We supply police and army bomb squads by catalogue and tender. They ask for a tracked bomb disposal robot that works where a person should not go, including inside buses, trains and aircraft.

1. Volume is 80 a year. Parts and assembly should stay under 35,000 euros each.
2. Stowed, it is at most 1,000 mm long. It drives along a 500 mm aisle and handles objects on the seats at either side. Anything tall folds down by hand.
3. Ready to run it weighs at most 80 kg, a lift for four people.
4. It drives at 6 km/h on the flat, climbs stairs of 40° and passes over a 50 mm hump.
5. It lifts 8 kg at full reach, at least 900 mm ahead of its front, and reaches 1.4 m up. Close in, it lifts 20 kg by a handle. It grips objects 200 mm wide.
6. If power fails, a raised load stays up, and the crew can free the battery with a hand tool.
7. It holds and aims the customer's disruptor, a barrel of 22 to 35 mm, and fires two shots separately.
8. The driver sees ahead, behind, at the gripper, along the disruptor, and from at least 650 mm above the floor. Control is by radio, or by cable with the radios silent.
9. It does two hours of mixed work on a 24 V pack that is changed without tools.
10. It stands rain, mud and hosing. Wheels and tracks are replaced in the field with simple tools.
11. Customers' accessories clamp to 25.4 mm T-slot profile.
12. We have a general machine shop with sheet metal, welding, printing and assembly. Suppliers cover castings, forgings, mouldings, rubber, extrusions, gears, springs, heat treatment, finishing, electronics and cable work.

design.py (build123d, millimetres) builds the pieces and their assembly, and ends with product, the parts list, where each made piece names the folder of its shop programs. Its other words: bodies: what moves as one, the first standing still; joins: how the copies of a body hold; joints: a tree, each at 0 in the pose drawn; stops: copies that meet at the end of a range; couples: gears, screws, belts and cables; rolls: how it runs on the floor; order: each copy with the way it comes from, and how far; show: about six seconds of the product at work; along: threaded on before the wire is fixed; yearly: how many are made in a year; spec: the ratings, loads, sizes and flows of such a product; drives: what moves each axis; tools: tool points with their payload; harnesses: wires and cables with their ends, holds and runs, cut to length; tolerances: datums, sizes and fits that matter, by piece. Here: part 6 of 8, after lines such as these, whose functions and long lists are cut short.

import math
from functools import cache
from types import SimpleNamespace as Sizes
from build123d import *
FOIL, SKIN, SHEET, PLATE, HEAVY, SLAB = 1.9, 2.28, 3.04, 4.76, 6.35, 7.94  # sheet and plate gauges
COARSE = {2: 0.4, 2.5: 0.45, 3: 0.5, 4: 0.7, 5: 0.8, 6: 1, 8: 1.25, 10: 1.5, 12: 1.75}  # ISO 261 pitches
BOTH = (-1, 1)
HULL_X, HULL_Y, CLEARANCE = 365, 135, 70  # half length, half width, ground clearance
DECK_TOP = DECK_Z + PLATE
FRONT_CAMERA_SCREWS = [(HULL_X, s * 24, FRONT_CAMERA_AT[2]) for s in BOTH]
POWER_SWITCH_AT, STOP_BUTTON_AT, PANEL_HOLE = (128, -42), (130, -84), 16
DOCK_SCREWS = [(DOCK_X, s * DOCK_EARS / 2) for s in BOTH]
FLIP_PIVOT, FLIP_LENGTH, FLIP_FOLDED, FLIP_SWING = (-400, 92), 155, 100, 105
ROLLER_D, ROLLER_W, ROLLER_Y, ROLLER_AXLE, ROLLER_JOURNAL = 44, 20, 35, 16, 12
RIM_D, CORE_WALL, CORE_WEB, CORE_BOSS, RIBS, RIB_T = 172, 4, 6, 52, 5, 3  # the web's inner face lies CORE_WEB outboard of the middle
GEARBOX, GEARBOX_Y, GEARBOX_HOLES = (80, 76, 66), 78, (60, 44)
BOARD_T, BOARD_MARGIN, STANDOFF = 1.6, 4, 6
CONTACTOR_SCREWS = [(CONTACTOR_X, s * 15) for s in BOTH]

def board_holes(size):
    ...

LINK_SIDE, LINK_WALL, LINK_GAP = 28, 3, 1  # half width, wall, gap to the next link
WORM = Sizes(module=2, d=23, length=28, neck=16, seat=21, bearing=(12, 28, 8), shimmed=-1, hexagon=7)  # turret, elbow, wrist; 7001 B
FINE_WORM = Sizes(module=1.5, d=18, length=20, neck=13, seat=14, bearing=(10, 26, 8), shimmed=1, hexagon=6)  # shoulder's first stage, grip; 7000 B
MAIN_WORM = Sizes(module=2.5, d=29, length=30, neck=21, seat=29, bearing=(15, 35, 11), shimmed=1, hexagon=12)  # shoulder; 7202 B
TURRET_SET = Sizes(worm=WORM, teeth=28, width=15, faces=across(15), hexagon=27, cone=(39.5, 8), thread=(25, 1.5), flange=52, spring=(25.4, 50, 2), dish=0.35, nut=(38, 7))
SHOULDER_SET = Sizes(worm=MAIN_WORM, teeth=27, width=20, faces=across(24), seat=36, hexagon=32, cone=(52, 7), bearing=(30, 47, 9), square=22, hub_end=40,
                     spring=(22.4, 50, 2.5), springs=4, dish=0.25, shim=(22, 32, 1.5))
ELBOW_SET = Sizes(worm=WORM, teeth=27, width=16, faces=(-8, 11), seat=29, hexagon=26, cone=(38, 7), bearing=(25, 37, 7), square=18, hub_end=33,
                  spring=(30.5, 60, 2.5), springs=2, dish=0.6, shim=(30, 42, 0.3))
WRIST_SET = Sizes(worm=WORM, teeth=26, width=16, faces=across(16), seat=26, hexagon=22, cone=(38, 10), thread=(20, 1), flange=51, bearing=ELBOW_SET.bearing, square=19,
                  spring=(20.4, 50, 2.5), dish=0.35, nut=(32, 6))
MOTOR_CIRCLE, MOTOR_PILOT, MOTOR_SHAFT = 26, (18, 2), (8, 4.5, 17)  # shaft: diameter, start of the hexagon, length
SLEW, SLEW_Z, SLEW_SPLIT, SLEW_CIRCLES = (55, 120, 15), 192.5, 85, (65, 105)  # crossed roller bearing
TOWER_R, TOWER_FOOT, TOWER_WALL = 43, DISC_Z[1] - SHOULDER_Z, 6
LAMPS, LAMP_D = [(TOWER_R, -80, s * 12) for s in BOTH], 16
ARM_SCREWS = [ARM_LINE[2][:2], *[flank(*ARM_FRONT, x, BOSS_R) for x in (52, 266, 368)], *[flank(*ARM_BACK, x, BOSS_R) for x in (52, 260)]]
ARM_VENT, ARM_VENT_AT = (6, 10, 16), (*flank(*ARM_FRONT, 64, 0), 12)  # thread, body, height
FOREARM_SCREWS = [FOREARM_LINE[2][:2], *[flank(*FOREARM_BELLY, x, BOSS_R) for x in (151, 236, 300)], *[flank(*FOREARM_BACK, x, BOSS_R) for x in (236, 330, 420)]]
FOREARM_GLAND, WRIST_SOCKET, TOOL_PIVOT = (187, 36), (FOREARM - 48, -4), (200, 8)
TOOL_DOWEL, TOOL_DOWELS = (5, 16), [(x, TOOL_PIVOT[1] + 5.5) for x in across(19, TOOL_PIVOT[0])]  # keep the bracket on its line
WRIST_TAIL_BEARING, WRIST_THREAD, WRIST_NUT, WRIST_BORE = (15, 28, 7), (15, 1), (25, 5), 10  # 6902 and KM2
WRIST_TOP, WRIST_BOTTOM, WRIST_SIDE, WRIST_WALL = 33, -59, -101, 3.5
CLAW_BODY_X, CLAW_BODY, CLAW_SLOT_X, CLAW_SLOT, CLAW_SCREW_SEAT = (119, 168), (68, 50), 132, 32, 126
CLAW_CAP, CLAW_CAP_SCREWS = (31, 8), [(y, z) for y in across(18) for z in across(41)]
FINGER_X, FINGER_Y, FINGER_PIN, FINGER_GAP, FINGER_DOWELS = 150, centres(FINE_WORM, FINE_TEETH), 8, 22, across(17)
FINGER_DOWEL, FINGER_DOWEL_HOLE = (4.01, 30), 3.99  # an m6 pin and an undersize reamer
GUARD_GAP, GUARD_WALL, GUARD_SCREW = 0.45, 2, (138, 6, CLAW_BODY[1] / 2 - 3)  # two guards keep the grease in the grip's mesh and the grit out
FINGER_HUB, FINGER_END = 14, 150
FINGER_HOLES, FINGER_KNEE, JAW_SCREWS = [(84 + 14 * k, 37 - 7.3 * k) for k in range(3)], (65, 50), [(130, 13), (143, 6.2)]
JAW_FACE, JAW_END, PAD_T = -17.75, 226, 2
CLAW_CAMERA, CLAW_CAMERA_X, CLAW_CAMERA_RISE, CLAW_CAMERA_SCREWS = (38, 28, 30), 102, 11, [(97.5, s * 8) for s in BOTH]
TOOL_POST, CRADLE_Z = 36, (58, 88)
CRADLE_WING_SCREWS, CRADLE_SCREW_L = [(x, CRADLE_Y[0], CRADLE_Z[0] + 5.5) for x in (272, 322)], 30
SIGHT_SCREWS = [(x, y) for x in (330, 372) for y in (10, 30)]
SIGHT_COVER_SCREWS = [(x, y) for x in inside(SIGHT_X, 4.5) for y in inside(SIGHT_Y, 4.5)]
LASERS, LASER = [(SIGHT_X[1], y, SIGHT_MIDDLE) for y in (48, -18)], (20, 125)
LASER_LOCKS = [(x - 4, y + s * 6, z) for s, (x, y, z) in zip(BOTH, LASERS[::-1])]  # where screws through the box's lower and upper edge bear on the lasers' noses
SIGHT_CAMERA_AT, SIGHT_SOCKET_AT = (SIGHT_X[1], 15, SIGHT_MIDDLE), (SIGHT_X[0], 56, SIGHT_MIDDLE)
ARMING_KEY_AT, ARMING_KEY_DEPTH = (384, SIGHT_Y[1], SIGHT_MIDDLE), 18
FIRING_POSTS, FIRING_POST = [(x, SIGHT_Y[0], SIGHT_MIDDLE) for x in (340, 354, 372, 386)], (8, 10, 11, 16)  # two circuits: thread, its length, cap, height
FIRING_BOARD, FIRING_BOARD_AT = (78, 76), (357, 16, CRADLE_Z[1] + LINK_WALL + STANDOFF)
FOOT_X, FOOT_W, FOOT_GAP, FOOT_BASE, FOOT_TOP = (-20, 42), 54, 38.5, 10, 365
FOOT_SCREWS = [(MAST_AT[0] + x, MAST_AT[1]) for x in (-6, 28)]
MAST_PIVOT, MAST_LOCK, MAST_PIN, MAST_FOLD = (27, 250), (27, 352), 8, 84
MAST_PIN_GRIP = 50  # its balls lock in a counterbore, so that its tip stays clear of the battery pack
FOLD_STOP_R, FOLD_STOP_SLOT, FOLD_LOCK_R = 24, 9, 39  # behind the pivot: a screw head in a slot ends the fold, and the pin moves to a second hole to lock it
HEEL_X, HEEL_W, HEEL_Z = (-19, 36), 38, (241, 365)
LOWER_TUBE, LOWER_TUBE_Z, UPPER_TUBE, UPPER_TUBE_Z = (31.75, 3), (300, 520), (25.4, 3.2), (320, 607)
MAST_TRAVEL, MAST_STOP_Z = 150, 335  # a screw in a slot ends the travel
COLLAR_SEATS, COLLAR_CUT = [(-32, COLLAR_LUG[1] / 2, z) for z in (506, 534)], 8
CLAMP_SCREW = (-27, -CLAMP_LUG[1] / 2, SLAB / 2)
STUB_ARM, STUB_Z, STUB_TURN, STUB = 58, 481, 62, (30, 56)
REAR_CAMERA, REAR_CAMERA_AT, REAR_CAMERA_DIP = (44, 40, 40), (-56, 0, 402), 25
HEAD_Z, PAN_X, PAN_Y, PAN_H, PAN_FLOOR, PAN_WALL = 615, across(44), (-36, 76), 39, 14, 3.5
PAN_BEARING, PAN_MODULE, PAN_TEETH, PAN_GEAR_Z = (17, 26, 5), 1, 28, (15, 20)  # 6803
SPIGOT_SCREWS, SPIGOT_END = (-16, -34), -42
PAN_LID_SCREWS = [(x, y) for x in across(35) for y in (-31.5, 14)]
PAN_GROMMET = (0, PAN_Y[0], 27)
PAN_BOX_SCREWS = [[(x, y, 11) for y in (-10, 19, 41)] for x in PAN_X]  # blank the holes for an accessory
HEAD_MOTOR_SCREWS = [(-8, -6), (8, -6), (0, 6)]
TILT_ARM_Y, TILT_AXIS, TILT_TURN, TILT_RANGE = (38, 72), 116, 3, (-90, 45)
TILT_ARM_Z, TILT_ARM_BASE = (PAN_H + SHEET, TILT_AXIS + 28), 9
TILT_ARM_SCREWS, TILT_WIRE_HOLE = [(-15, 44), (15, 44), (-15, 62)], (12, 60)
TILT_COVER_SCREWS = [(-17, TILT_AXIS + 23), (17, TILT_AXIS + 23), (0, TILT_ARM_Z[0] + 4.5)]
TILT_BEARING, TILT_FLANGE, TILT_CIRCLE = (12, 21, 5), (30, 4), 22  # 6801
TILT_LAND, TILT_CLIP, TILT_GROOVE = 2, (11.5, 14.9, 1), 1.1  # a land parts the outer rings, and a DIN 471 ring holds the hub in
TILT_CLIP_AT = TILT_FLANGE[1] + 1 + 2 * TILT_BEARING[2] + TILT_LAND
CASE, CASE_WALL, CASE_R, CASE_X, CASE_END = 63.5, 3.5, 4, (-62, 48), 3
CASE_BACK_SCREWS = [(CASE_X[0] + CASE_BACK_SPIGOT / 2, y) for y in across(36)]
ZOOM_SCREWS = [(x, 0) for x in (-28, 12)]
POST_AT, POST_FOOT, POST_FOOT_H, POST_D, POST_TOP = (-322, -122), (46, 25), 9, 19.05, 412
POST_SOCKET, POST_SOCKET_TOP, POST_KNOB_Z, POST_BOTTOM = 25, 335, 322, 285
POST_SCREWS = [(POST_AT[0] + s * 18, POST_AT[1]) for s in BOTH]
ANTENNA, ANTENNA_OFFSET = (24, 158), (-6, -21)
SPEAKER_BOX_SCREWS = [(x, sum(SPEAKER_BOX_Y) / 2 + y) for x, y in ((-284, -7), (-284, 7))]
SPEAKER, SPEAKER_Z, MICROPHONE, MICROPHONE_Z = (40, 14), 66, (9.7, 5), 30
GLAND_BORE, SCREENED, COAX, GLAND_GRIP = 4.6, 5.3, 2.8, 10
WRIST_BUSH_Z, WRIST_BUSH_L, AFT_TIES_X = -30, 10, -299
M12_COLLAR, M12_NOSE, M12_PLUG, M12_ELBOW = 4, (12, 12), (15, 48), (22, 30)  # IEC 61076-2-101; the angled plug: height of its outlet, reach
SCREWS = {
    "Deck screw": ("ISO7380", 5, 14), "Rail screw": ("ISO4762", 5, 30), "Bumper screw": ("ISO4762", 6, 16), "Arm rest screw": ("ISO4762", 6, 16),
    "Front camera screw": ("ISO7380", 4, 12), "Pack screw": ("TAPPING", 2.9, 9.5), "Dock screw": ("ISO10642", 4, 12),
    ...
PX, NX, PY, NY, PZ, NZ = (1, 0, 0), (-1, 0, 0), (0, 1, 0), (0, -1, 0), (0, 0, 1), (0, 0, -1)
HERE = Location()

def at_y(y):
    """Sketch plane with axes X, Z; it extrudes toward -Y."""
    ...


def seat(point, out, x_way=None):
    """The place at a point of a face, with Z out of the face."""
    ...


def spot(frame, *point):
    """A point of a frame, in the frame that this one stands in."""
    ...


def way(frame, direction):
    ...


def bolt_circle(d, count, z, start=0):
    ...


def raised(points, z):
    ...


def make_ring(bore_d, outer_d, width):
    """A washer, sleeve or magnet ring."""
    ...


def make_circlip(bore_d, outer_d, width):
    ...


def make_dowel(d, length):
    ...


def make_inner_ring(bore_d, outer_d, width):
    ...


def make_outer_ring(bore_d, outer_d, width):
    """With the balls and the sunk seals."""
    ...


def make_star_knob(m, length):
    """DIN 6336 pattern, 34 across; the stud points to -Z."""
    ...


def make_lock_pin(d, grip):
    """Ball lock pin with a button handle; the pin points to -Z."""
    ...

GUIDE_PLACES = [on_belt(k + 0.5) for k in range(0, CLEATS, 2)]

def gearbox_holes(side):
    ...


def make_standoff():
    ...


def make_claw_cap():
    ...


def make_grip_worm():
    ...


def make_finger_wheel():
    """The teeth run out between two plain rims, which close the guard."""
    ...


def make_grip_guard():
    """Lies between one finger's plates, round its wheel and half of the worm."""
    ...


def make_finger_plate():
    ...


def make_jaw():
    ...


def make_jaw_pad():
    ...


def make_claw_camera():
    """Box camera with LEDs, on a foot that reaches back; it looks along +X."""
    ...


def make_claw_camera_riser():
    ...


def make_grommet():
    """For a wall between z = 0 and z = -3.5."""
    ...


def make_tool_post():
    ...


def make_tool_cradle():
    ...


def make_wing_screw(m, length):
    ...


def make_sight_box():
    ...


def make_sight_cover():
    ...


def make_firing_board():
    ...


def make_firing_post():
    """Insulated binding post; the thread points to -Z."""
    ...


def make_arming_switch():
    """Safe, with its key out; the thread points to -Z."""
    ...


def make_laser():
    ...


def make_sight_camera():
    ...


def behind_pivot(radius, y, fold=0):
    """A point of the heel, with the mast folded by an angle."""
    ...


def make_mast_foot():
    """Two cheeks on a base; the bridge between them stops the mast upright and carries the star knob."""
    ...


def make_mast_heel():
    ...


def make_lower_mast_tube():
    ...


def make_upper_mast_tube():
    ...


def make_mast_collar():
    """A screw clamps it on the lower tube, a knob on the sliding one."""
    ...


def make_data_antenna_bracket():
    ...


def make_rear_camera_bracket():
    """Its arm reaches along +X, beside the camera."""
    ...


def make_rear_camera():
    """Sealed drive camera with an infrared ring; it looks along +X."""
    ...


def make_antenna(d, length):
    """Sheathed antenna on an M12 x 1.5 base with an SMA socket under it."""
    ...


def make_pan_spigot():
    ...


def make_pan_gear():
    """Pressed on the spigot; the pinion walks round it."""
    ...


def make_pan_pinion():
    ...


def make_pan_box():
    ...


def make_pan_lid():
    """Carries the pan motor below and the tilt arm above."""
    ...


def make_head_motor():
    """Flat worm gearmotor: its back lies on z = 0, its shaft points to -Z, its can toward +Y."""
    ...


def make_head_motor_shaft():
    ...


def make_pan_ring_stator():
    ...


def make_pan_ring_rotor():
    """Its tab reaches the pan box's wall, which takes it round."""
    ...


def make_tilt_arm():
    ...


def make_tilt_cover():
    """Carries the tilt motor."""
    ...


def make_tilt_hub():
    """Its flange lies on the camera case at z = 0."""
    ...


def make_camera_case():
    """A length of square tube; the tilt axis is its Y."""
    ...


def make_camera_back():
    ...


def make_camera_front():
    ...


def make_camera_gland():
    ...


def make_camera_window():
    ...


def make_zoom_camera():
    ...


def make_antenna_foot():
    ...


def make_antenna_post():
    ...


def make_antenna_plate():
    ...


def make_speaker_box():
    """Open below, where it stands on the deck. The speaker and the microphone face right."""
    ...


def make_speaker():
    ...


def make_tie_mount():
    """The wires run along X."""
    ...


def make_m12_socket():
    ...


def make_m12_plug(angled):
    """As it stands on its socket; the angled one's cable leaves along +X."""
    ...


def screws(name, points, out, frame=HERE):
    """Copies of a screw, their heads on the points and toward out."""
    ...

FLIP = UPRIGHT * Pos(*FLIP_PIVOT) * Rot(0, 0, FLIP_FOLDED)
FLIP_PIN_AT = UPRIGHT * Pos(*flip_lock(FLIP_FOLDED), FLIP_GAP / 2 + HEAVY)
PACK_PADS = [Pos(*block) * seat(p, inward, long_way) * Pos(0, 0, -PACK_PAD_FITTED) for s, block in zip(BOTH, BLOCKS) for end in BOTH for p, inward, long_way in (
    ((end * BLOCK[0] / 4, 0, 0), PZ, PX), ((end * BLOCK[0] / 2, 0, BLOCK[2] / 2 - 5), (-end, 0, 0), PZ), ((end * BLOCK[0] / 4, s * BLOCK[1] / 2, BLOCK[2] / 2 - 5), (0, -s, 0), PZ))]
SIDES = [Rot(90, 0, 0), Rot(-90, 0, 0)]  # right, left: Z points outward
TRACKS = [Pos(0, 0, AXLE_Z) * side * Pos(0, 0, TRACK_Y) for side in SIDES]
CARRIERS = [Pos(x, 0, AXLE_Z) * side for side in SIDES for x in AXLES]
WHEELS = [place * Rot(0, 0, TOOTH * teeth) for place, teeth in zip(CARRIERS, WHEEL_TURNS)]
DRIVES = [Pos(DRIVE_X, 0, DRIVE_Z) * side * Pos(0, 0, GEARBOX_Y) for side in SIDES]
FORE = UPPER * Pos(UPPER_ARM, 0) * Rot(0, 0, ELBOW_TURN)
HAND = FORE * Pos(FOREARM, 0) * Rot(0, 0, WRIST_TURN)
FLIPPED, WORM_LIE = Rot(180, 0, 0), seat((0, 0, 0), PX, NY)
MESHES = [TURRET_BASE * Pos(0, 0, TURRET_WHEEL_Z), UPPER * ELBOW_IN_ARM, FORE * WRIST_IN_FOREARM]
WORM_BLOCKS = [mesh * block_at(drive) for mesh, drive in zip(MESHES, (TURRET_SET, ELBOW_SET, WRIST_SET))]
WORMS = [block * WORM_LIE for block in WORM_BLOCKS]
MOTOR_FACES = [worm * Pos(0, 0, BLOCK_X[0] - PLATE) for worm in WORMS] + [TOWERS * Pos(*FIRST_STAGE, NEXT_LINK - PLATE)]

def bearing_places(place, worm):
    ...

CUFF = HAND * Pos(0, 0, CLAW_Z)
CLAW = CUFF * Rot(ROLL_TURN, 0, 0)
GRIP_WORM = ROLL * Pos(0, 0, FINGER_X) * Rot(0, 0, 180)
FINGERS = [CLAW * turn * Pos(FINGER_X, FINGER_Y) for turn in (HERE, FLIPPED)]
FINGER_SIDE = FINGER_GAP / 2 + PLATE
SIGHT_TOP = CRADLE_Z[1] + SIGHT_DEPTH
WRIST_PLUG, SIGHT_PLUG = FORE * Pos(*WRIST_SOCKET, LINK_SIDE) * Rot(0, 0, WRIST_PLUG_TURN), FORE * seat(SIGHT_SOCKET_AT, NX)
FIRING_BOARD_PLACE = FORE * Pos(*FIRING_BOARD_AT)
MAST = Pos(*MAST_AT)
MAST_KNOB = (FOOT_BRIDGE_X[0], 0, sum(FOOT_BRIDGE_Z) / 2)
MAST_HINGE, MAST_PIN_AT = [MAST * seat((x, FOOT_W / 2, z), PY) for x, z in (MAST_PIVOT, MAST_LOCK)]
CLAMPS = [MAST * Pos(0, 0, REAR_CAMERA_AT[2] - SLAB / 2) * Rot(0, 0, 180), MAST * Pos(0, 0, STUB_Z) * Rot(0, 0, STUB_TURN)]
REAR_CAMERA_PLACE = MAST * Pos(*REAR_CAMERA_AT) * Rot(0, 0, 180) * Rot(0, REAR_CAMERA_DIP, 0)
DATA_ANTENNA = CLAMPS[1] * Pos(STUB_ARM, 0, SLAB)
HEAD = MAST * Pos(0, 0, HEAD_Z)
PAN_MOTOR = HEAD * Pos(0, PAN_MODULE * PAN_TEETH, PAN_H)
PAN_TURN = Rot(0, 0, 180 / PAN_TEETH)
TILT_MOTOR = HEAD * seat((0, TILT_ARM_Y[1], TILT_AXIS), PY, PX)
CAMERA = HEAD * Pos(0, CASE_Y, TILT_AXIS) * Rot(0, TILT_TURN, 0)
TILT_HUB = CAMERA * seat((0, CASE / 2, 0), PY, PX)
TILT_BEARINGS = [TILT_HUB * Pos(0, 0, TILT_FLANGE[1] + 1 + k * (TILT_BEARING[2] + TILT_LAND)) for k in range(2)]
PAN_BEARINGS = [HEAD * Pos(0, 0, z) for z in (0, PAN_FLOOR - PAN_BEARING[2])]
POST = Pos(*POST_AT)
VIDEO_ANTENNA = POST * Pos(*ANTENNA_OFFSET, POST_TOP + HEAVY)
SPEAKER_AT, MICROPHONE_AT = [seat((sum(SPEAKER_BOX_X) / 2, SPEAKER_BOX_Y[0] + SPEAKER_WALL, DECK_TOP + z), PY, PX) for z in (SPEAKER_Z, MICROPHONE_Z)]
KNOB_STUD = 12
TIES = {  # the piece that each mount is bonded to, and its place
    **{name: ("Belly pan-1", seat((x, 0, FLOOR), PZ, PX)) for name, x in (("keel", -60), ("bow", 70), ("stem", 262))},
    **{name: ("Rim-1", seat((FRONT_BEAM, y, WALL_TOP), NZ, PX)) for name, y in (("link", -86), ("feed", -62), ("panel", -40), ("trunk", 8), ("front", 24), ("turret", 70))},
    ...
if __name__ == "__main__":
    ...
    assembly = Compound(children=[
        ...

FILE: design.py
        CLAW * make_claw_cap(),  # Claw cap-1
        *screws("Claw cap screw", [(CLAW_BODY_X[1] + CLAW_CAP[1] - 4.2, *p) for p in CLAW_CAP_SCREWS], PX, CLAW),  # Claw cap screw
        GRIP_WORM * make_grip_worm(),  # Grip worm-1
        *[place * make_inner_ring(*FINE_WORM.bearing) for place in bearing_places(GRIP_WORM, FINE_WORM)],  # Fine worm bearing inner ring
        *[place * make_outer_ring(*FINE_WORM.bearing) for place in bearing_places(GRIP_WORM, FINE_WORM)],  # Fine worm bearing outer ring
        *[CLAW * Pos(FINGER_X, s * FINGER_Y) * Rot(0, 0, -90) * wheel for wheel in [make_finger_wheel()] for s in (1, -1)],  # Finger wheel
        *[CLAW * turn * guard for guard in [make_grip_guard()] for turn in (HERE, FLIPPED)],  # Grip guard
        *[c for turn in (HERE, FLIPPED) for c in screws("Guard screw", [GUARD_SCREW], PZ, CLAW * turn)],  # Guard screw
        *[finger * Pos(0, 0, -CLAW_BODY[1] / 2) * make_dowel(FINGER_PIN, CLAW_BODY[1]) for finger in FINGERS],  # Finger pin
        *[finger * Pos(0, 0, z) * plate for plate in [make_finger_plate()] for finger in FINGERS for z in (FINGER_GAP / 2, -FINGER_SIDE)],  # Finger plate
        *[finger * Pos(x, 0, -15) * make_dowel(*FINGER_DOWEL) for finger in FINGERS for x in FINGER_DOWELS],  # Finger dowel
        *[finger * Pos(*FINGER_KNEE, -FINGER_GAP / 2) * make_ring(4, 10, FINGER_GAP) for finger in FINGERS],  # Finger spacer
        *[finger * jaw for jaw in [make_jaw()] for finger in FINGERS],  # Jaw
        *[finger * seat(((FINGER_END + JAW_END) / 2, JAW_FACE, 0), NY, PX) * make_jaw_pad() for finger in FINGERS],  # Jaw pad
        *[c for finger in FINGERS for s in (1, -1) for c in screws("Finger screw", raised([FINGER_KNEE, *JAW_SCREWS], s * FINGER_SIDE), (0, 0, s), finger)],  # Finger screw
        CUFF * seat((0, WRIST_TOP, 0), PY, PX) * make_claw_camera_riser(),  # Claw camera riser-1
        CUFF * Pos(CLAW_CAMERA_X, WRIST_TOP + CLAW_CAMERA_RISE) * make_claw_camera(),  # Claw camera-1
        *screws("Claw camera screw", [(x, WRIST_TOP + CLAW_CAMERA_RISE + 4, z) for x, z in CLAW_CAMERA_SCREWS], PY, CUFF),  # Claw camera screw
        FORE * Pos(*TOOL_PIVOT, LINK_SIDE) * make_tool_post(),  # Tool post-1
        *[FORE * Pos(*p, z - TOOL_DOWEL[1] / 2) * make_dowel(*TOOL_DOWEL) for z in (LINK_SIDE, CRADLE_Z[0]) for p in TOOL_DOWELS],  # Tool dowel
        FORE * make_tool_cradle(),  # Tool cradle-1
        FORE * Pos(*TOOL_PIVOT, CRADLE_Z[1]) * make_ring(10.5, 30, 2.5),  # Tool pivot washer-1
        *screws("Tool pivot bolt", [(*TOOL_PIVOT, CRADLE_Z[1] + 2.5)], PZ, FORE),  # Tool pivot bolt
        *[FORE * seat(p, NY) * make_wing_screw(6, CRADLE_SCREW_L) for p in CRADLE_WING_SCREWS],  # Cradle wing screw
        FORE * make_sight_box(),  # Sight box-1
        *screws("Sight screw", raised(SIGHT_SCREWS, CRADLE_Z[1] + LINK_WALL), PZ, FORE),  # Sight screw
        FORE * Pos(0, 0, SIGHT_TOP) * make_sight_cover(),  # Sight cover-1
        *screws("Cover screw", raised(SIGHT_COVER_SCREWS, SIGHT_TOP + SKIN), PZ, FORE),  # Sight cover screw
        *[FORE * seat(p, PX) * make_laser() for p in LASERS],  # Laser
        *screws("Lower laser screw", LASER_LOCKS[:1], NY, FORE * Pos(0, -SCREWS["Lower laser screw"][2])),  # Lower laser screw
        *screws("Upper laser screw", LASER_LOCKS[1:], PY, FORE * Pos(0, SCREWS["Upper laser screw"][2])),  # Upper laser screw
        FORE * seat(SIGHT_CAMERA_AT, PX) * make_sight_camera(),  # Sight camera-1
        SIGHT_PLUG * make_m12_socket(),  # Sight socket-1
        SIGHT_PLUG * make_m12_plug(angled=False),  # Sight plug-1
        FORE * seat(ARMING_KEY_AT, PY) * make_arming_switch(),  # Arming switch-1
        *[FORE * seat(p, NY) * post for post in [make_firing_post()] for p in FIRING_POSTS],  # Firing post
        *[FIRING_BOARD_PLACE * Pos(*p, -STANDOFF) * make_standoff() for p in board_holes(FIRING_BOARD)],  # Standoff
        FIRING_BOARD_PLACE * make_firing_board(),  # Firing board-1
        *screws("Board screw", raised(board_holes(FIRING_BOARD), BOARD_T), PZ, FIRING_BOARD_PLACE),  # Board screw
        MAST * make_mast_foot(),  # Mast foot-1
        *screws("Foot screw", raised(FOOT_SCREWS, DECK_TOP + FOOT_BASE), PZ),  # Foot screw
        *screws("Mast pivot bolt", [(0, 0, 1.6)], PZ, MAST_HINGE),  # Mast pivot bolt
        MAST_HINGE * make_ring(8.4, 16, 1.6),  # Mast pivot washer-1
        MAST_PIN_AT * make_lock_pin(MAST_PIN, MAST_PIN_GRIP),  # Mast lock pin-1
        *screws("Fold stop screw", [behind_pivot(FOLD_STOP_R, HEEL_W / 2)], PY, MAST),  # Fold stop screw
        MAST * seat((HEEL_X[0] - KNOB_STUD, 0, MAST_KNOB[2]), NX) * make_star_knob(6, KNOB_STUD),  # Star knob-1
        POST * seat((POST_D / 2 + KNOB_STUD, 0, POST_KNOB_Z), PX) * make_star_knob(6, KNOB_STUD),  # Star knob-2
        MAST * make_mast_heel(),  # Mast heel-1
        MAST * make_lower_mast_tube(),  # Lower mast tube-1
        MAST * make_upper_mast_tube(),  # Upper mast tube-1
        *screws("Mast stop screw", [(UPPER_TUBE[0] / 2 + 2.2, 0, MAST_STOP_Z)], PX, MAST),  # Mast stop screw
        MAST * make_mast_collar(),  # Mast collar-1

        *screws("Collar screw", COLLAR_SEATS[:1], PY, MAST),  # Collar screw
        MAST * seat(COLLAR_SEATS[1], PY) * make_star_knob(*SCREWS["Collar screw"][1:]),  # Collar knob-1
        CLAMPS[0] * make_rear_camera_bracket(),  # Rear camera bracket-1
        CLAMPS[1] * make_data_antenna_bracket(),  # Data antenna bracket-1
        *[c for clamp in CLAMPS for c in screws("Clamp screw", [CLAMP_SCREW], NY, clamp)],  # Clamp screw
        REAR_CAMERA_PLACE * make_rear_camera(),  # Rear camera-1
        *screws("Rear camera screw", [(0, REAR_CAMERA[1] / 2 + 9, 0)], PY, REAR_CAMERA_PLACE),  # Rear camera screw
        DATA_ANTENNA * make_antenna(*STUB),  # Data antenna-1
        HEAD * make_pan_spigot(),  # Pan spigot-1
        *screws("Spigot screw", [(UPPER_TUBE[0] / 2, 0, z) for z in SPIGOT_SCREWS], PX, HEAD),  # Spigot screw
        *[place * make_inner_ring(*PAN_BEARING) for place in PAN_BEARINGS],  # Pan bearing inner ring
        *[place * make_outer_ring(*PAN_BEARING) for place in PAN_BEARINGS],  # Pan bearing outer ring
        HEAD * make_pan_gear(),  # Pan gear-1
        PAN_MOTOR * Pos(0, 0, -PAN_H) * PAN_TURN * make_pan_pinion(),  # Pan pinion-1
        HEAD * make_pan_ring_stator(),  # Pan slip ring stator-1
        HEAD * make_pan_ring_rotor(),  # Pan slip ring rotor-1
        HEAD * make_pan_box(),  # Pan box-1
        *[c for points, out in zip(PAN_BOX_SCREWS, (NX, PX)) for c in screws("Pan box screw", points, out, HEAD)],  # Pan box screw
        HEAD * Pos(0, 0, PAN_H) * make_pan_lid(),  # Pan lid-1
        *screws("Cover screw", raised(PAN_LID_SCREWS, TILT_ARM_Z[0]), PZ, HEAD),  # Pan lid screw
        *[place * motor for motor in [make_head_motor()] for place in (PAN_MOTOR, TILT_MOTOR)],  # Head gearmotor
        *[place * shaft for shaft in [make_head_motor_shaft()] for place in (PAN_MOTOR * PAN_TURN, TILT_MOTOR * Rot(0, 0, TILT_TURN))],  # Head gearmotor shaft
        *[c for place in (PAN_MOTOR, TILT_MOTOR) for c in screws("Head motor screw", raised(HEAD_MOTOR_SCREWS, SHEET), PZ, place)],  # Head motor screw
        HEAD * make_tilt_arm(),  # Tilt arm-1
        *screws("Tilt arm screw", raised(TILT_ARM_SCREWS, PAN_H), NZ, HEAD),  # Tilt arm screw
        HEAD * at_y(TILT_ARM_Y[1] + SHEET).location * make_tilt_cover(),  # Tilt cover-1
        *screws("Cover screw", [(x, TILT_ARM_Y[1] + SHEET, z) for x, z in TILT_COVER_SCREWS], PY, HEAD),  # Tilt cover screw
        *[place * make_inner_ring(*TILT_BEARING) for place in TILT_BEARINGS],  # Tilt bearing inner ring
        *[place * make_outer_ring(*TILT_BEARING) for place in TILT_BEARINGS],  # Tilt bearing outer ring
        TILT_HUB * make_tilt_hub(),  # Tilt hub-1
        TILT_HUB * Pos(0, 0, TILT_CLIP_AT) * make_circlip(*TILT_CLIP),  # Tilt circlip-1
        *screws("Tilt hub screw", bolt_circle(TILT_CIRCLE, 3, -CASE_WALL), NZ, TILT_HUB),  # Tilt hub screw
        CAMERA * make_camera_case(),  # Camera case-1
        CAMERA * seat((CASE_X[0], 0, 0), NX, PY) * make_camera_back(),  # Camera back-1
        CAMERA * seat((CASE_X[1], 0, 0), PX, PY) * make_camera_front(),  # Camera front-1
        CAMERA * seat((CASE_X[1] + CASE_END, 0, 0), PX) * make_camera_window(),  # Camera window-1
        CAMERA * Pos(0, 0, CASE_WALL - CASE / 2) * make_zoom_camera(),  # Zoom camera-1
        *screws("Camera screw", raised(ZOOM_SCREWS + CASE_BACK_SCREWS, -CASE / 2), NZ, CAMERA),  # Camera screw
        HEAD * seat(PAN_GROMMET, NY) * make_grommet(),  # Head grommet-1
        CAMERA * seat((0, -CASE / 2, 0), NY) * make_camera_gland(),  # Camera gland-1
        POST * make_antenna_foot(),  # Antenna foot-1
        *screws("Post screw", raised(POST_SCREWS, DECK_TOP + POST_FOOT_H), PZ),  # Post screw
        POST * make_antenna_post(),  # Antenna post-1
        POST * Pos(0, 0, POST_TOP) * make_antenna_plate(),  # Antenna plate-1
        *screws("Antenna plate screw", [(0, 0, POST_TOP + HEAVY)], PZ, POST),  # Antenna plate screw
        VIDEO_ANTENNA * make_antenna(*ANTENNA),  # Video antenna-1
        Pos(0, 0, DECK_TOP) * make_speaker_box(),  # Speaker box-1
        *screws("Speaker box screw", raised(SPEAKER_BOX_SCREWS, DECK_TOP + 3.5), PZ),  # Speaker box screw
        SPEAKER_AT * make_speaker(),  # Speaker-1
        MICROPHONE_AT * make_dowel(*MICROPHONE),  # Microphone-1
        *[place * make_tie_mount() for piece, place in TIES.values()],  # Tie mount
        HAND * Pos(0, 0, WRIST_BUSH_Z - WRIST_BUSH_L / 2) * make_ring(GLAND_BORE, WRIST_BORE, WRIST_BUSH_L),  # Wrist cable bush-1
    ])


# ==== The product ====
AL, AL_SHEET, ALLOY, BRONZE = "aluminium 6061-T6", "aluminium 5052-H32", "alloy steel 42CrMo4", "phosphor bronze"
BLACK, PAINT, PLASTIC, RUBBER, DARK_STEEL = "#1d2026 anodised", "#1d2026 paint", "#1d2026 plastic", "black rubber", "blackened steel"


def made(material, finish, *names):
    return {name: {"folder": name.lower().replace(" ", "_").replace("-", "_"), "material": material, "finish": finish} for name in names}


def unit(bought, material, finish, grams, threads=()):
    return {"bought": bought, "material": material, "finish": finish, "grams": grams, **({"threads": list(threads)} if threads else {})}


def thread(points, out, d, depth, pitch=None, male=False):
    return [{"male": male, "d": d, "pitch": pitch or COARSE[d], "from": p, "to": tuple(Vector(p) - Vector(out) * depth)} for p in points]


def bearing(name, bought, grams):
    return {f"{name} inner ring": unit(bought, "bearing steel", "steel", round(0.35 * grams)), f"{name} outer ring": unit(bought, "bearing steel", "steel", round(0.65 * grams))}


def some(name, count, batch=0):
    """The names of a piece's copies, a batch at a time."""
    return [f"{name}-{batch * count + k + 1}" for k in range(count)]


def each(number, *names):
    """The copies with one number of several pieces."""
    return [f"{name}-{number}" for name in names]


def rings(name, number=1):
    return each(number, f"{name} inner ring", f"{name} outer ring")


def seated(name, number, shaft, housing):
    inner, outer = rings(name, number)
    return [[inner, shaft, "press"], [outer, housing, "press"]]


def put(copies, direction=None, travel=40, frame=HERE):
    step = {"put": [copies] if isinstance(copies, str) else copies}
    return {**step, "from": way(frame, direction), "travel": travel} if direction else step


def in_turn(direction, travel, frame, *steps):
    """Steps that all come the same way."""
    return [put(copies, direction, travel, frame) for copies in steps]


def hinge(name, on, moves, frame, limits=None, axis=PZ, **more):
    return {"name": name, "type": "hinge", "on": on, "moves": moves, "at": spot(frame, 0, 0, 0), "axis": way(frame, axis), **({"range": limits} if limits else {}), **more}


pieces = {name: {"bought": f"{standard} {'' if standard == 'TAPPING' else 'M'}{m}x{length}"} for name, (standard, m, length) in SCREWS.items()}
bodies = {"hull": ["Belly pan-1"]}
joins, joints, couples, drives, stops, order, harnesses = [], [], [], [], [], [], []
closing = []  # the covers, which go on after the wiring

# ---- Hull, battery pack and anti-flip bar ----
pieces |= {
    **made(AL_SHEET, PAINT, "Belly pan", "Side plate", "Rim"),
    **made(AL, BLACK, "Rear deck", "Deck hatch", "Turret deck", "Bumper", "Flip root", "Flip cheek", "Flip bar", "Roller axle"),
    **made("aluminium 6063-T6", "aluminium", "Rail"),
    **made("rubber EPDM", RUBBER, "Deck gasket"), **made("foam", RUBBER, "Pack gasket", "Pack pad"),
    "Pack vent": unit("bond-in vent 8 x 2, a watertight PTFE membrane in a PBT ring", "PBT", PLASTIC, 0.1),
    **made("PA6", PLASTIC, "Arm rest"),
    **made("PA6", "#9a8f74 plastic", "Roller"),
    **made("PA12", PLASTIC, "Battery case", "Battery lid"),
    "Tow eye": unit("eye bolt DIN 580 M8, A2", "stainless steel", "stainless steel", 55, thread([(0, 0, 0)], PZ, 8, 13, male=True)),
    "Tow eye nut": {"bought": "ISO4032 M8"}, "Flip cheek nut": {"bought": "ISO7040 M6"}, "Flip pivot nut": {"bought": "ISO7040 M8"},
    "Front camera": unit("sealed colour camera with infrared ring, 12 V 2 W, flange mount", "aluminium", BLACK, 85, thread([(p[1], 0, 0) for p in FRONT_CAMERA_SCREWS], PZ, 4, 9)),
    **dict.fromkeys(("Stern gland", "Mast gland"), unit("cable gland M12 x 1.5, IP68", "PA6", PLASTIC, 4, thread([(0, 0, 0)], PZ, 12, 7, 1.5, True))),
    "Coax gland": unit("cable gland M12 x 1.5 with reducing seal, IP68", "PA6", PLASTIC, 4, thread([(0, 0, 0)], PZ, 12, 7, 1.5, True)),
    "Charge socket": unit("sealed circular socket with cap, 2 pins 4 A, M12 x 1.5 shell", "brass", "nickel", 20, thread([(0, 0, 0)], PZ, 12, 9, 1.5, True)),
    "Tether socket": unit("sealed circular socket with cap, 8 pins 2 A, M12 x 1.5 shell", "brass", "nickel", 20, thread([(0, 0, 0)], PZ, 12, 9, 1.5, True)),
    "Power switch": unit("latching push switch 16 mm, IP67, 36 V 3 A", "stainless steel", "stainless steel", 14, thread([(0, 0, 0)], PZ, PANEL_HOLE, 14, 1, True)),
    "Stop button": unit("emergency stop button 16 mm, IP65, 1 NC, 30 V 2 A", "PA6", "#a81c16 plastic", 23, thread([(0, 0, 0)], PZ, PANEL_HOLE, 14, 1, True)),
    "Panel nut": unit("panel nut M16 x 1", "brass", "nickel", 3, thread([(0, 0, 0)], NZ, PANEL_HOLE, 3, 1)),
    "Battery block": unit("sealed lead-acid battery 12 V 8 Ah, high rate, 151 x 65 x 95, M5 terminals", "ABS", PLASTIC, 2500),
    "Fuse": unit("maxi blade fuse 32 V 40 A in a capped in-line holder, 55 x 40 x 20, with AWG8 leads", "PA6", PLASTIC, 45),
    "Pack plug": unit("blind-mate power plug, 2 poles 50 A", "PBT", PLASTIC, 22),
    "Pack socket": unit("blind-mate power socket, 2 poles 50 A, floating contacts, guide funnel", "PBT", PLASTIC, 34, thread([(0, y, 0) for x, y in DOCK_SCREWS], NZ, 4, 10)),
    "Pack thumb screw": unit("knurled thumb screw M5 x 25, A2", "stainless steel", "stainless steel", 20, thread([(0, 0, 0)], PZ, 5, 25, male=True)),
    "Flip lock pin": unit("ball lock pin 8 x 26, button handle", "stainless steel", "stainless steel", 32),
}
bodies |= {"anti-flip bar": ["Flip bar-1", "Roller axle-1", *some("Roller screw", 2)], "left roller": ["Roller-1"], "right roller": ["Roller-2"], "anti-flip pin": ["Flip lock pin-1"]}
joins += [  # the hull is TIG welded
    ["Belly pan-1", "Side plate-1", "weld"], ["Belly pan-1", "Side plate-2", "weld"], ["Rim-1", "Belly pan-1", "weld"],
    ["Rim-1", "Side plate-1", "weld"], ["Rim-1", "Side plate-2", "weld"],
    *[[pad, "Battery case-1", "glue"] for pad in some("Pack pad", len(PACK_PADS))], ["Pack vent-1", "Battery lid-1", "glue"], ["Roller axle-1", "Flip bar-1", "press"],
]
joints += [
    {**hinge("anti-flip pin", "hull", "anti-flip pin", FLIP_PIN_AT, [0, 36]), "type": "slide", "comes_out": True},
    hinge("anti-flip bar", "hull", "anti-flip bar", FLIP, [0, FLIP_SWING], after={"anti-flip pin": 36}, holds_by=["Flip lock pin-1", "Flip bar-1"]),
    *[hinge(name, "anti-flip bar", name, FLIP * Pos(FLIP_LENGTH, 0, s * (ROLLER_Y + ROLLER_W / 2))) for name, s in zip(("left roller", "right roller"), BOTH)],
]
order += [
    {"group": "hull", "steps": [put("Belly pan-1"), put("Side plate-1", NY), put("Side plate-2", PY), put("Rim-1", PZ)]}, put("@hull"),
    put("Bumper-1", PX), put(some("Bumper screw", 3), NX), put("Front camera-1", NX), put(some("Front camera screw", 2) + some("Tow eye", 2), PX),
    put(some("Tow eye nut", 2), NX),
    {"group": "anti-flip", "steps": [
        put("Flip bar-1"), put("Roller axle-1", NY, 80), put("Roller-1", PY), put("Roller screw-1", PY), put("Roller-2", NY), put("Roller screw-2", NY)]},
    put("Flip root-1", NX), put(some("Flip root screw", 3), PX), put(some("Flip cheek", 2), NX, 60),
    put(some("Flip cheek bolt", 2), NY, 36), put(some("Flip cheek nut", 2), PY, 15),
    put("@anti-flip", PZ, 180), put("Flip pivot bolt-1", NY), put("Flip pivot nut-1", PY, 15), put("Flip lock pin-1", NY),
    put([*some("Tow eye", 6)[2:], "Mast gland-1", *some("Stern gland", 2), *some("Coax gland", 2), "Charge socket-1", "Tether socket-1"], NX), put(some("Tow eye nut", 2, 1), PX),
    *[{"put": [nut], "path": [(30, 0, 0), (0, -s * 40, 0), (0, 0, 100)]} for s, nut in zip(BOTH, some("Tow eye nut", 2, 2))],
    put(some("Side screw", 2), NY), put(some("Side screw", 2, 1), PY),
    put("Pack socket-1", PZ, 140), put(some("Dock screw", 2), NZ),
]
battery_steps = [
    {"group": "battery pack", "steps": [
        {"group": "pack lid", "steps": [put("Battery lid-1"), put("Pack vent-1", NZ)]},
        put("Battery case-1"), *in_turn(PZ, 130, HERE, "Pack plug-1", some("Pack screw", 2, 2), some("Pack pad", len(PACK_PADS)), *some("Battery block", 2), "Fuse-1",
                                        "Pack gasket-1", "@pack lid", some("Pack screw", 4))]},
    put("@battery pack", PZ, 220), put(some("Pack thumb screw", 2), PZ),
]

# ---- Running gear and electronics ----
DRIVE_UNIT = "right-angle gear motor 24 V 300 W, 20:1, 165 rpm, 17 N m, peak 60 N m, with 2 N m spring brake and suppression capacitors"
pieces |= {
    **made("rubber NR", "#2b2d31 rubber", "Track"),  # two plies of cord go into the mould with the rubber; they are not drawn
    **made("rubber NR", "#474c55 rubber", "Tyre", "Notched tyre"),
    **made("PA6-GF30", PLASTIC, "Wheel core", "Track guide"),
    "Track rivet": {**unit("semi-tubular belt rivet 5 x 9, head 12, A2", "stainless steel", "stainless steel", 2.5), "set": True},
    "Track lacing": unit("hinged belt fastener clip with pin, for 7 mm belt, 72 wide, A2", "stainless steel", "stainless steel", 40),
    **made(AL, "aluminium", "Wheel hub", "Board tray"),
    **made(AL, BLACK, "Axle carrier", "Eccentric carrier", "Gearbox plate"),
    **made(AL_SHEET, PAINT, "Track skid", "Skid gusset"),
    **made(ALLOY, "zinc steel", "Axle"),
    **made("steel C45", DARK_STEEL, "Bearing spacer", "Sprocket spacer", "Sprocket"),
    **made("acetal (POM)", "white plastic", "Rear chain slipper", "Front chain slipper"),
    **made("FR4", "green plastic", "Drive board", "Control board", "Joint board"),
    **made(AL_SHEET, "aluminium", "Heat spreader"),
    "Gap pad": unit("insulating thermal gap pad 36 x 19 x 1.5, 5 W/m K, self-adhesive", "silicone", "grey rubber", 3),
    **bearing("Axle bearing", "BEARING 6004", 69),
    "Axle seal": unit("shaft seal DIN 3760 A 25 x 42 x 7", "rubber NBR", RUBBER, 10),
    "Axle key": unit("parallel key DIN 6885 B 6 x 6 x 28", "steel", "steel", 8),
    "Axle washer": unit("shaft end washer 6.6 x 28 x 3", "steel", "zinc steel", 14),
    "Slipper nut": {"bought": "ISO7040 M5"}, "Jack nut": {"bought": "ISO7040 M6"},
    "Jack seal": unit("self-centring bonded sealing washer M6, A2 with an NBR lip", "stainless steel", "stainless steel", 0.8),
    "Gearbox screw": unit("countersunk socket sealing screw M6 x 20 with a ring under its head, A2", "stainless steel", "stainless steel", 5.5, thread([(0, 0, -3.72)], PZ, 6, 16.28, male=True)),
    "Gearbox O-ring": unit("O-ring 84 x 2.5, NBR 70", "rubber NBR", RUBBER, 1.6), "Carrier O-ring": unit("O-ring 63 x 2.5, NBR 70", "rubber NBR", RUBBER, 1.2),
    "Wheel bolt": unit("hexagon flange bolt DIN 6921 M8 x 12, 8.8", "steel", "zinc steel", 15, thread([(0, 0, 0)], PZ, 8, 12, male=True)),
    "Wheel sleeve": unit("compression limiter 9 x 14 x 4", "steel", "zinc steel", 2.8),
    "Wheel washer": unit("washer 17 x 30 x 2, A2", "stainless steel", "stainless steel", 8),
    "Linch pin": unit("linch pin 4.5 x 31 with spring ring", "steel", "zinc steel", 4),
    "Linch pin ring": {**unit("linch pin 4.5 x 31 with spring ring", "spring steel", "zinc steel", 1), "flexible": True},
    "Motor chain": unit("roller chain 06B-1, simplex, 56 pitches", "steel", "steel", 218),
    "Axle chain": unit("roller chain 06B-1, simplex, 82 pitches", "steel", "steel", 320),
    "Front chain": unit("roller chain 06B-1, simplex, 83 pitches with an offset link", "steel", "steel", 324),
    "Drive gearmotor": unit(DRIVE_UNIT, "steel", "dark grey paint", 3100, thread(gearbox_holes(1), PY, 6, 14) + thread(gearbox_holes(-1), NY, 6, 14)),
    "Drive gearmotor shaft": unit(DRIVE_UNIT, "steel", "steel", 115),
    "Tray post": unit("hexagon spacer M4 x 76, female both ends", "aluminium", "aluminium", 7, thread([(0, 0, 0)], NZ, 4, GEARBOX[1])),
    "Standoff": unit("hexagon standoff M3 x 6, male-female", "brass", "nickel", 1, thread([(0, 0, 0)], PZ, 3, SHEET, male=True) + thread([(0, 0, STANDOFF)], PZ, 3, STANDOFF - 0.8)),
    "Contactor": unit("DC contactor 50 A, coil 24 V 3 W with suppressor, screw terminals", "PBT", PLASTIC, 120, thread([(0, y, 0) for x, y in CONTACTOR_SCREWS], NZ, 4, 10)),
    "Video transmitter": unit("2.4 GHz video and audio transmitter, 12 V 4 W", "aluminium", "aluminium", 55),
    "Data radio": unit("900 MHz data and voice radio, 12 V 3 W", "aluminium", "aluminium", 55),
}
TYRES = ["Notched tyre-1", "Tyre-1", "Tyre-2", "Notched tyre-2", "Tyre-3", "Tyre-4"]
wheel_steps = []
for side, hand in enumerate(("right", "left")):
    n, sprockets = side + 1, some("Sprocket", 6, side)
    motor, rear, middle, front = f"{hand} drive", f"{hand} rear wheel", f"{hand} middle wheel", f"{hand} front wheel"
    bodies[motor] = [f"Drive gearmotor shaft-{n}", sprockets[0]]
    joins.append([sprockets[0], f"Drive gearmotor shaft-{n}", "press"])
    joints.append({**hinge(motor, "hull", motor, DRIVES[side]), "axis": PY})
    drives.append({"joint": motor, "by": each(n, "Drive gearmotor", "Drive gearmotor shaft"), "rated": 17, "peak": 57, "speed": 990, "brake": True})
    couples += [
        {"follows": rear, "drive": motor, "between": [sprockets[1], sprockets[0]], "belt": f"Motor chain-{n}"},
        {"follows": middle, "drive": rear, "between": [sprockets[3], sprockets[2]], "belt": f"Axle chain-{n}"},
        {"follows": front, "drive": middle, "between": [sprockets[5], sprockets[4]], "belt": f"Front chain-{n}"},
        {"follows": front, "drive": rear, "between": [TYRES[3 * side + 2], TYRES[3 * side]], "belt": f"Track-{n}"},
    ]
    stacks = ([sprockets[2], sprockets[1]], [sprockets[3], sprockets[4]], [f"Sprocket spacer-{n}", sprockets[5]])
    carriers = [*some("Axle carrier", 2, side), f"Eccentric carrier-{n}"]
    for k, name, stack, carrier in zip(range(3 * side, 3 * n), (rear, middle, front), stacks, carriers):
        axle, seal, spacer, key, washer, screw, hub, core, wheel_washer, *linch = each(
            k + 1, "Axle", "Axle seal", "Bearing spacer", "Axle key", "Axle washer", "Axle screw", "Wheel hub", "Wheel core", "Wheel washer", "Linch pin", "Linch pin ring")
        sleeves, o_rings = some("Wheel sleeve", RIBS, k), [f"Carrier O-ring-{n}"] if name == front else []
        bodies[name] = [axle, spacer, key, washer, screw, hub, core, wheel_washer, *linch, TYRES[k], *stack, *sleeves, *some("Wheel bolt", RIBS, k), *some("Axle bearing inner ring", 2, k)]
        joins += [[sleeve, core, "press"] for sleeve in sleeves]
        joints.append({**hinge(name, "hull", name, CARRIERS[k] * Pos(0, 0, HULL_Y)), "axis": PY})
        joins += [*seated("Axle bearing", 2 * k + 1, axle, carrier), *seated("Axle bearing", 2 * k + 2, axle, carrier), [seal, carrier, "press"], [TYRES[k], core, "glue"], [linch[1], axle, "snap"]]
        order += [
            {"group": f"{name} axle", "steps": [
                put(carrier), *in_turn(PZ, 90, WHEELS[k], rings("Axle bearing", 2 * k + 2), seal, axle),
                *in_turn(NZ, 60, WHEELS[k], spacer, rings("Axle bearing", 2 * k + 1), *o_rings), put(key, PX, 30, WHEELS[k])]},
            *in_turn(PZ, 60, WHEELS[k], f"@{name} axle", some("Carrier screw", 4, k)), *in_turn(NZ, 75, WHEELS[k], *stack, washer, screw),
        ]
        wheel_steps += [
            {"group": name, "steps": [put(core), *in_turn(NZ, 70, WHEELS[k], sleeves, hub), *in_turn(PZ, 70, WHEELS[k], TYRES[k], some("Wheel bolt", RIBS, k))]},
            *in_turn(PZ, 80, WHEELS[k], f"@{name}", wheel_washer), put(linch, PX, 30, WHEELS[k]),
        ]
    for k in (2 * side, 2 * side + 1):
        skid, gusset = each(k + 1, "Track skid", "Skid gusset")
        joins.append([gusset, skid, "weld"])
        order += [{"group": skid, "steps": [put(skid), put(gusset, PZ, 60)]}, *in_turn(PZ, 40, SIDES[side], f"@{skid}", some("Skid screw", 2, k) + some("Slipper screw", 2, k))]
    order += [{"put": copies, "path": [way(SIDES[side], (0, 0, -70)), (70, 0, 0), (0, 0, 130)]}
              for copies in (some("Jack nut", 2, side), each(n, "Rear chain slipper", "Front chain slipper"), some("Slipper nut", 4, side))]
    order += in_turn(NZ, 75, HERE, some("Jack seal", 2, side), some("Jack screw", 2, side))
    (track, lacing), guides = each(n, "Track", "Track lacing"), some("Track guide", len(GUIDE_PLACES), side)
    rivets = [some("Track rivet", 2, side * len(guides) + k) for k in range(len(guides))]
    joins += [[lacing, track, "clamp"], *[[rivet, guide, "stake"] for guide, pair in zip(guides, rivets) for rivet in pair]]
    wheel_steps += [
        {"group": f"{hand} track", "steps": [put(track), put(guides, PZ, 80, TRACKS[side]), *[put(pair, PY, 25, TRACKS[side] * place) for pair, place in zip(rivets, GUIDE_PLACES)]]},
        {"put": [f"@{hand} track"], "in_place": "wound"}, put(lacing, PZ, 80, TRACKS[side]),
    ]
for side in (0, 1):
    n = side + 1
    order += [
        {"group": f"drive {n}", "steps": [put(each(n, "Drive gearmotor", "Drive gearmotor shaft")), put(f"Sprocket-{6 * side + 1}", PZ, 30, SIDES[side])]},
        {"put": [f"@drive {n}"], "path": [(0, 0, 5), way(SIDES[side], (0, 0, -14)), (200, 0, 0), (70, 0, 25), (0, 0, 115)]},
        *in_turn(NZ, 40, HERE, *each(n, "Gearbox O-ring", "Gearbox plate"), some("Gearbox screw", 4, side)),
    ]
joins += [pair for n in (1, 2) for pair in ([f"Heat spreader-{n}", "Belly pan-1", "glue"], [f"Gap pad-{n}", f"Heat spreader-{n}", "glue"])]  # heat-conducting epoxy under the blocks
order += [
    *[{"put": [chain], "in_place": "wound"} for chain in some("Axle chain", 2) + some("Front chain", 2) + some("Motor chain", 2)],
    put([*some("Tray post", 4), "Contactor-1", *some("Standoff", 4)], PZ, 130), put(some("Floor screw", 6), NZ),
    *in_turn(PZ, 130, HERE, some("Heat spreader", 2), some("Gap pad", 2), "Drive board-1", some("Board screw", 4), "Board tray-1", some("Tray post screw", 4),
             [*some("Standoff", 12)[4:], "Video transmitter-1", "Data radio-1"], some("Radio screw", 4), ["Control board-1", "Joint board-1"], some("Board screw", 12)[4:],
             "Deck gasket-1", "Rear deck-1", some("Deck screw", 19)[16:]),
]

# ---- Turret and arm ----
ARM_UNIT = "planetary gear motor 35 mm, 24 V 100 W, 103:1, 66 rpm, 10 N m, hexagon shaft 7, with 0.1 N m spring brake and suppression capacitors"
SHOULDER_UNIT = "planetary gear motor 32 mm, 24 V 100 W input (short-time duty), 12:1, 570 rpm, 1.15 N m, hexagon shaft 6, with suppression capacitors"
THRUST_UNIT = "needle thrust bearing AXK 1024 with two washers AS 1024, 10 x 24 x 4, static 25 kN"
M12_PLUG_THREAD = thread([(0, 0, M12_NOSE[1])], PZ, M12_NOSE[0], M12_NOSE[1] - M12_COLLAR, 1)
M12_SOCKET_THREADS = [*thread([(0, 0, 0)], PZ, 12, 9, 1.5, True), {**M12_PLUG_THREAD[0], "male": True}]


def slotted_nut(name, thread_size, size, grams):
    return unit(f"slotted lock nut DIN 981 {name}", "steel", "steel", grams, thread([(0, 0, 0)], NZ, thread_size[0], size[1], thread_size[1]))


cover_screw = pieces.pop("Cover screw")
pieces |= {
    **made(AL, BLACK, "Turret cup", "Turret disc", "Right tower", "Right tower cover", "Left tower", "Left tower cover", "Upper arm right", "Upper arm left",
           "Arm hatch", "Right crank", "Left crank", "Crank cover", "Forearm right", "Forearm left"),
    **made(AL, "aluminium", "Turret drive mount", "Worm block", "Motor plate"),
    **made(ALLOY, "ground steel", "Worm", "First stage worm", "Shoulder worm", "Shoulder shaft", "Elbow shaft", "Wrist shaft",
           "Clutch cone", "Elbow clutch cone", "Shoulder clutch cone", "Turret clutch cone", "Turret hub cone"),
    **made(ALLOY, DARK_STEEL, "Turret spindle", "Shoulder hub", "Elbow hub", "Worm cap", "End washer"),
    **made(BRONZE, "bronze", "Turret wheel", "First stage wheel", "Shoulder wheel", "Elbow wheel", "Worm wheel", "Elbow thrust washer"),
    **made("PA12", PLASTIC, "Front shroud", "Rear shroud"),
    "Arm vent": unit("breather vent M6 with a watertight membrane", "brass", "nickel", 7, thread([(0, 0, 0)], PZ, ARM_VENT[0], ARM_VENT[0], male=True)),
    "Wrist socket": unit("panel socket M12, 12 pins, screened, IP67", "brass", "nickel", 14, M12_SOCKET_THREADS),
    "Wrist plug": unit("angled plug M12, 12 pins, screened, IP67", "PBT", PLASTIC, 14, M12_PLUG_THREAD),
    "Hand drive plug": unit("blind grommet for a 10 mm hole in a 1.5 mm wall", "rubber EPDM", RUBBER, 0.5),
    **bearing("Worm bearing", "angular contact ball bearing 7001 B, 40 degrees, 12 x 28 x 8, sealed", 24),
    **bearing("Fine worm bearing", "angular contact ball bearing 7000 B, 40 degrees, 10 x 26 x 8, sealed", 20),
    **bearing("Main worm bearing", "angular contact ball bearing 7202 B, 40 degrees, 15 x 35 x 11, sealed", 45),
    **bearing("Shoulder bearing", "ball bearing 6906-2RS, 30 x 47 x 9", 50), **bearing("Shoulder tail bearing", "ball bearing 6904-2RS, 20 x 37 x 9", 37),
    **bearing("Pitch bearing", "BEARING 6805", 22), **bearing("Elbow tail bearing", "BEARING 6004", 69), **bearing("Wrist tail bearing", "BEARING 6902", 16),
    "Thrust bearing race": unit(THRUST_UNIT, "bearing steel", "steel", 3), "Thrust bearing cage": unit(THRUST_UNIT, "bearing steel", "steel", 6),
    "Worm bush": unit("plain bush 10 x 16 x 8, oil-filled bronze", "bronze", "bronze", 7),
    **{name: unit(f"shim ring {worm.bearing[1] - 7} x {worm.bearing[1]}, from a set of 0.1 to 0.6", "steel", "steel", 0.6)
       for name, worm in (("Worm shim", WORM), ("Fine worm shim", FINE_WORM), ("Main worm shim", MAIN_WORM))},
    "Turret bearing outer ring": unit("crossed roller ring RU85, 55 x 120 x 15, with mounting holes, static 29.5 kN", "bearing steel", "ground steel", 631),
    "Turret bearing inner ring": unit("crossed roller ring RU85, 55 x 120 x 15, with mounting holes, static 29.5 kN", "bearing steel", "ground steel", 369, thread(bolt_circle(SLEW_CIRCLES[0], 8, 0), NZ, 5, SLEW[2])),
    "Turret seal": unit("shaft seal 120 x 135 x 7", "rubber NBR", RUBBER, 30),
    "Arm gearmotor": unit(ARM_UNIT, "steel", "steel", 675, thread(bolt_circle(MOTOR_CIRCLE, 4, 0, 45), PZ, 3, 7)),
    "Arm gearmotor shaft": unit(ARM_UNIT, "steel", "steel", 11),
    "Shoulder gearmotor": unit(SHOULDER_UNIT, "steel", "steel", 440, thread(bolt_circle(MOTOR_CIRCLE, 4, 0, 45), PZ, 3, 7)),
    "Shoulder gearmotor shaft": unit(SHOULDER_UNIT, "steel", "steel", 10),
    "Encoder ring": unit("magnetic encoder ring 40 x 46 x 4", "steel", DARK_STEEL, 10),
    "Elbow encoder ring": unit("magnetic encoder ring 51 x 55 x 4", "steel", DARK_STEEL, 10),
    "Shoulder encoder ring": unit("magnetic encoder ring 46 x 52 x 4", "steel", DARK_STEEL, 11),
    "Encoder read head": unit("absolute magnetic encoder read head, 3.3 V, analogue output", "PBT", PLASTIC, 4),
    "Shoulder encoder": unit("absolute magnetic encoder head, M8 barrel, 3.3 V, analogue output", "brass", "nickel", 8, thread([(0, 0, 0)], PZ, 8, TOWER_WALL, male=True)),
    "Lamp": unit("LED lamp, 12 V 1.5 W, for a 16 mm hole, IP67", "aluminium", "#6f747c plastic", 9, thread([(0, 0, 0)], PZ, LAMP_D, 11, 1, True)),
    "Disc spring": unit("disc spring 50 x 20.4 x 2.5, 3.85 high when free, 7.9 kN as fitted", "spring steel", DARK_STEEL, 32),
    "Shoulder disc spring": unit("disc spring 50 x 22.4 x 2.5, 3.9 high when free, 9.2 kN as fitted", "spring steel", DARK_STEEL, 31),
    "Elbow disc spring": unit("disc spring 60 x 30.5 x 2.5, 4.3 high when free, 7.7 kN as fitted", "spring steel", DARK_STEEL, 41),
    "Turret disc spring": unit("disc spring DIN 2093 B 50, 50 x 25.4 x 2, 4.8 kN as fitted", "spring steel", DARK_STEEL, 23),
    "Shoulder cone shim": unit("shim ring 30 x 35, from a set of 0.7 to 1.3", "steel", "steel", 2),
    "Elbow cone shim": unit("shim ring 25 x 29, from a set of 0.7 to 1.3", "steel", "steel", 1.3),
    "Shoulder spring shim": unit("shim ring DIN 988 22 x 32, from a set of 1 to 2", "steel", "steel", 5),
    "Elbow spring shim": unit("shim ring DIN 988 30 x 42, from a set of 0.1 to 0.6", "steel", "steel", 1.6),
    "Clutch nut": slotted_nut("KM4", WRIST_SET.thread, WRIST_SET.nut, 19),
    "Large shaft nut": slotted_nut("KM5", TURRET_SET.thread, TURRET_SET.nut, 28),
    "Wrist nut": slotted_nut("KM2", WRIST_THREAD, WRIST_NUT, 10),
    "Turret stop sleeve": unit("spacer 5.3 x 9 x 4", "steel", "zinc steel", 1), "Lamp nut": pieces["Panel nut"],
    "Spacer ring": unit("bearing spacer ring 25 x 29 x 2.5", "steel", "steel", 3),
    "Shoulder spacer ring": unit("bearing spacer ring 30 x 34 x 2.5", "steel", "steel", 4),
    "Trunnion bush": unit("flanged plain bush 30 x 34 x 5, oil-filled bronze", "bronze", "bronze", 11),
    "Block dowel": {"bought": "ISO2338 4x8"}, "Shell dowel": {"bought": "ISO2338 4x8"},
    "Tower cover screw": cover_screw, "Hatch screw": cover_screw, "Crank cover screw": cover_screw, "Forearm gland": pieces["Stern gland"],
}


def cartridge(k):
    """The copies of a worm drive that stay with the link that carries it."""
    return [*each(k + 1, "Worm block", "Motor plate", "Arm gearmotor", "Worm shim", "Encoder read head"), *some("Block dowel", 2, k), *some("Worm bearing outer ring", 2, k),
            *some("Motor plate screw", 4, k), *some("Motor screw", 4, k), *some("Read head screw", 2, k)]

def motor_group(k, motor):
    return {"group": f"motor {k + 1}", "steps": [put(motor), *in_turn(PZ, 30, MOTOR_FACES[k], f"Motor plate-{k + 1}", some("Motor screw", 4, k))]}


def cartridge_group(k):
    near, far = [rings("Worm bearing", 2 * k + n) for n in (1, 2)]
    return {"group": f"worm drive {k + 1}", "steps": [
        motor_group(k, each(k + 1, "Arm gearmotor", "Arm gearmotor shaft")), put(f"Worm block-{k + 1}"),
        *in_turn(NZ, 70, WORMS[k], far, f"Worm-{k + 1}", near, f"Worm shim-{k + 1}", f"@motor {k + 1}", some("Motor plate screw", 4, k)), put(some("Block dowel", 2, k), PZ, 20, WORM_BLOCKS[k])]}


def wound_in(copies, direction, frame, lead):
    """A worm is screwed into mesh with its wheel."""
    return {**put(copies, direction, 70, frame), "lead": lead, "at": spot(frame, 0, 0, 0)}


def link_steps(k, half, shaft, over_nose, over_tail):
    """Builds the elbow's or the wrist's drive into the half that carries it, with the copies that go over each end of its shaft."""
    mesh = MESHES[k + 1]
    return [
        cartridge_group(k + 1),
        {"group": f"clutch {k + 1}", "steps": [put(shaft), *in_turn(PZ, 60, mesh, *over_nose), *in_turn(NZ, 50, mesh, *over_tail)]},
        {"group": f"link drive {k + 1}", "steps": [put(f"@worm drive {k + 2}"), put(f"@clutch {k + 1}", NY, 40, mesh)]},
        put(half), *in_turn(NZ, 60, mesh, rings("Pitch bearing", k + 1), f"Encoder read head-{k + 2}", some("Read head screw", 2, k + 1)),
        put(f"@link drive {k + 1}", NZ, 70, mesh), put(some("Block screw", 4, k), PZ, 20, mesh),
    ]


SHOULDER_CLUTCH = each(1, "Shoulder wheel", "Shoulder clutch cone", "Shoulder cone shim")
TURRET_CLUTCH = each(1, "Turret clutch cone", "Turret disc spring", "Large shaft nut")
ELBOW_CLUTCH = each(1, "Elbow wheel", "Elbow clutch cone", "Elbow encoder ring", "Elbow cone shim")
WRIST_CLUTCH = each(1, "Worm wheel", "Clutch cone", "Disc spring", "Clutch nut")
SHOULDER_SPRINGS, ELBOW_SPRINGS = [[f"{name} spring shim-1", *some(f"{name} disc spring", drive.springs), *each(n, "End washer", "Shaft screw")]
                                   for n, name, drive in ((1, "Shoulder", SHOULDER_SET), (2, "Elbow", ELBOW_SET))]
ARM_SHELL_SCREWS = some("Shell screw", len(ARM_SCREWS))
FOREARM_SHELL_SCREWS = some("Shell screw", len(ARM_SCREWS + FOREARM_SCREWS))[len(ARM_SCREWS):]
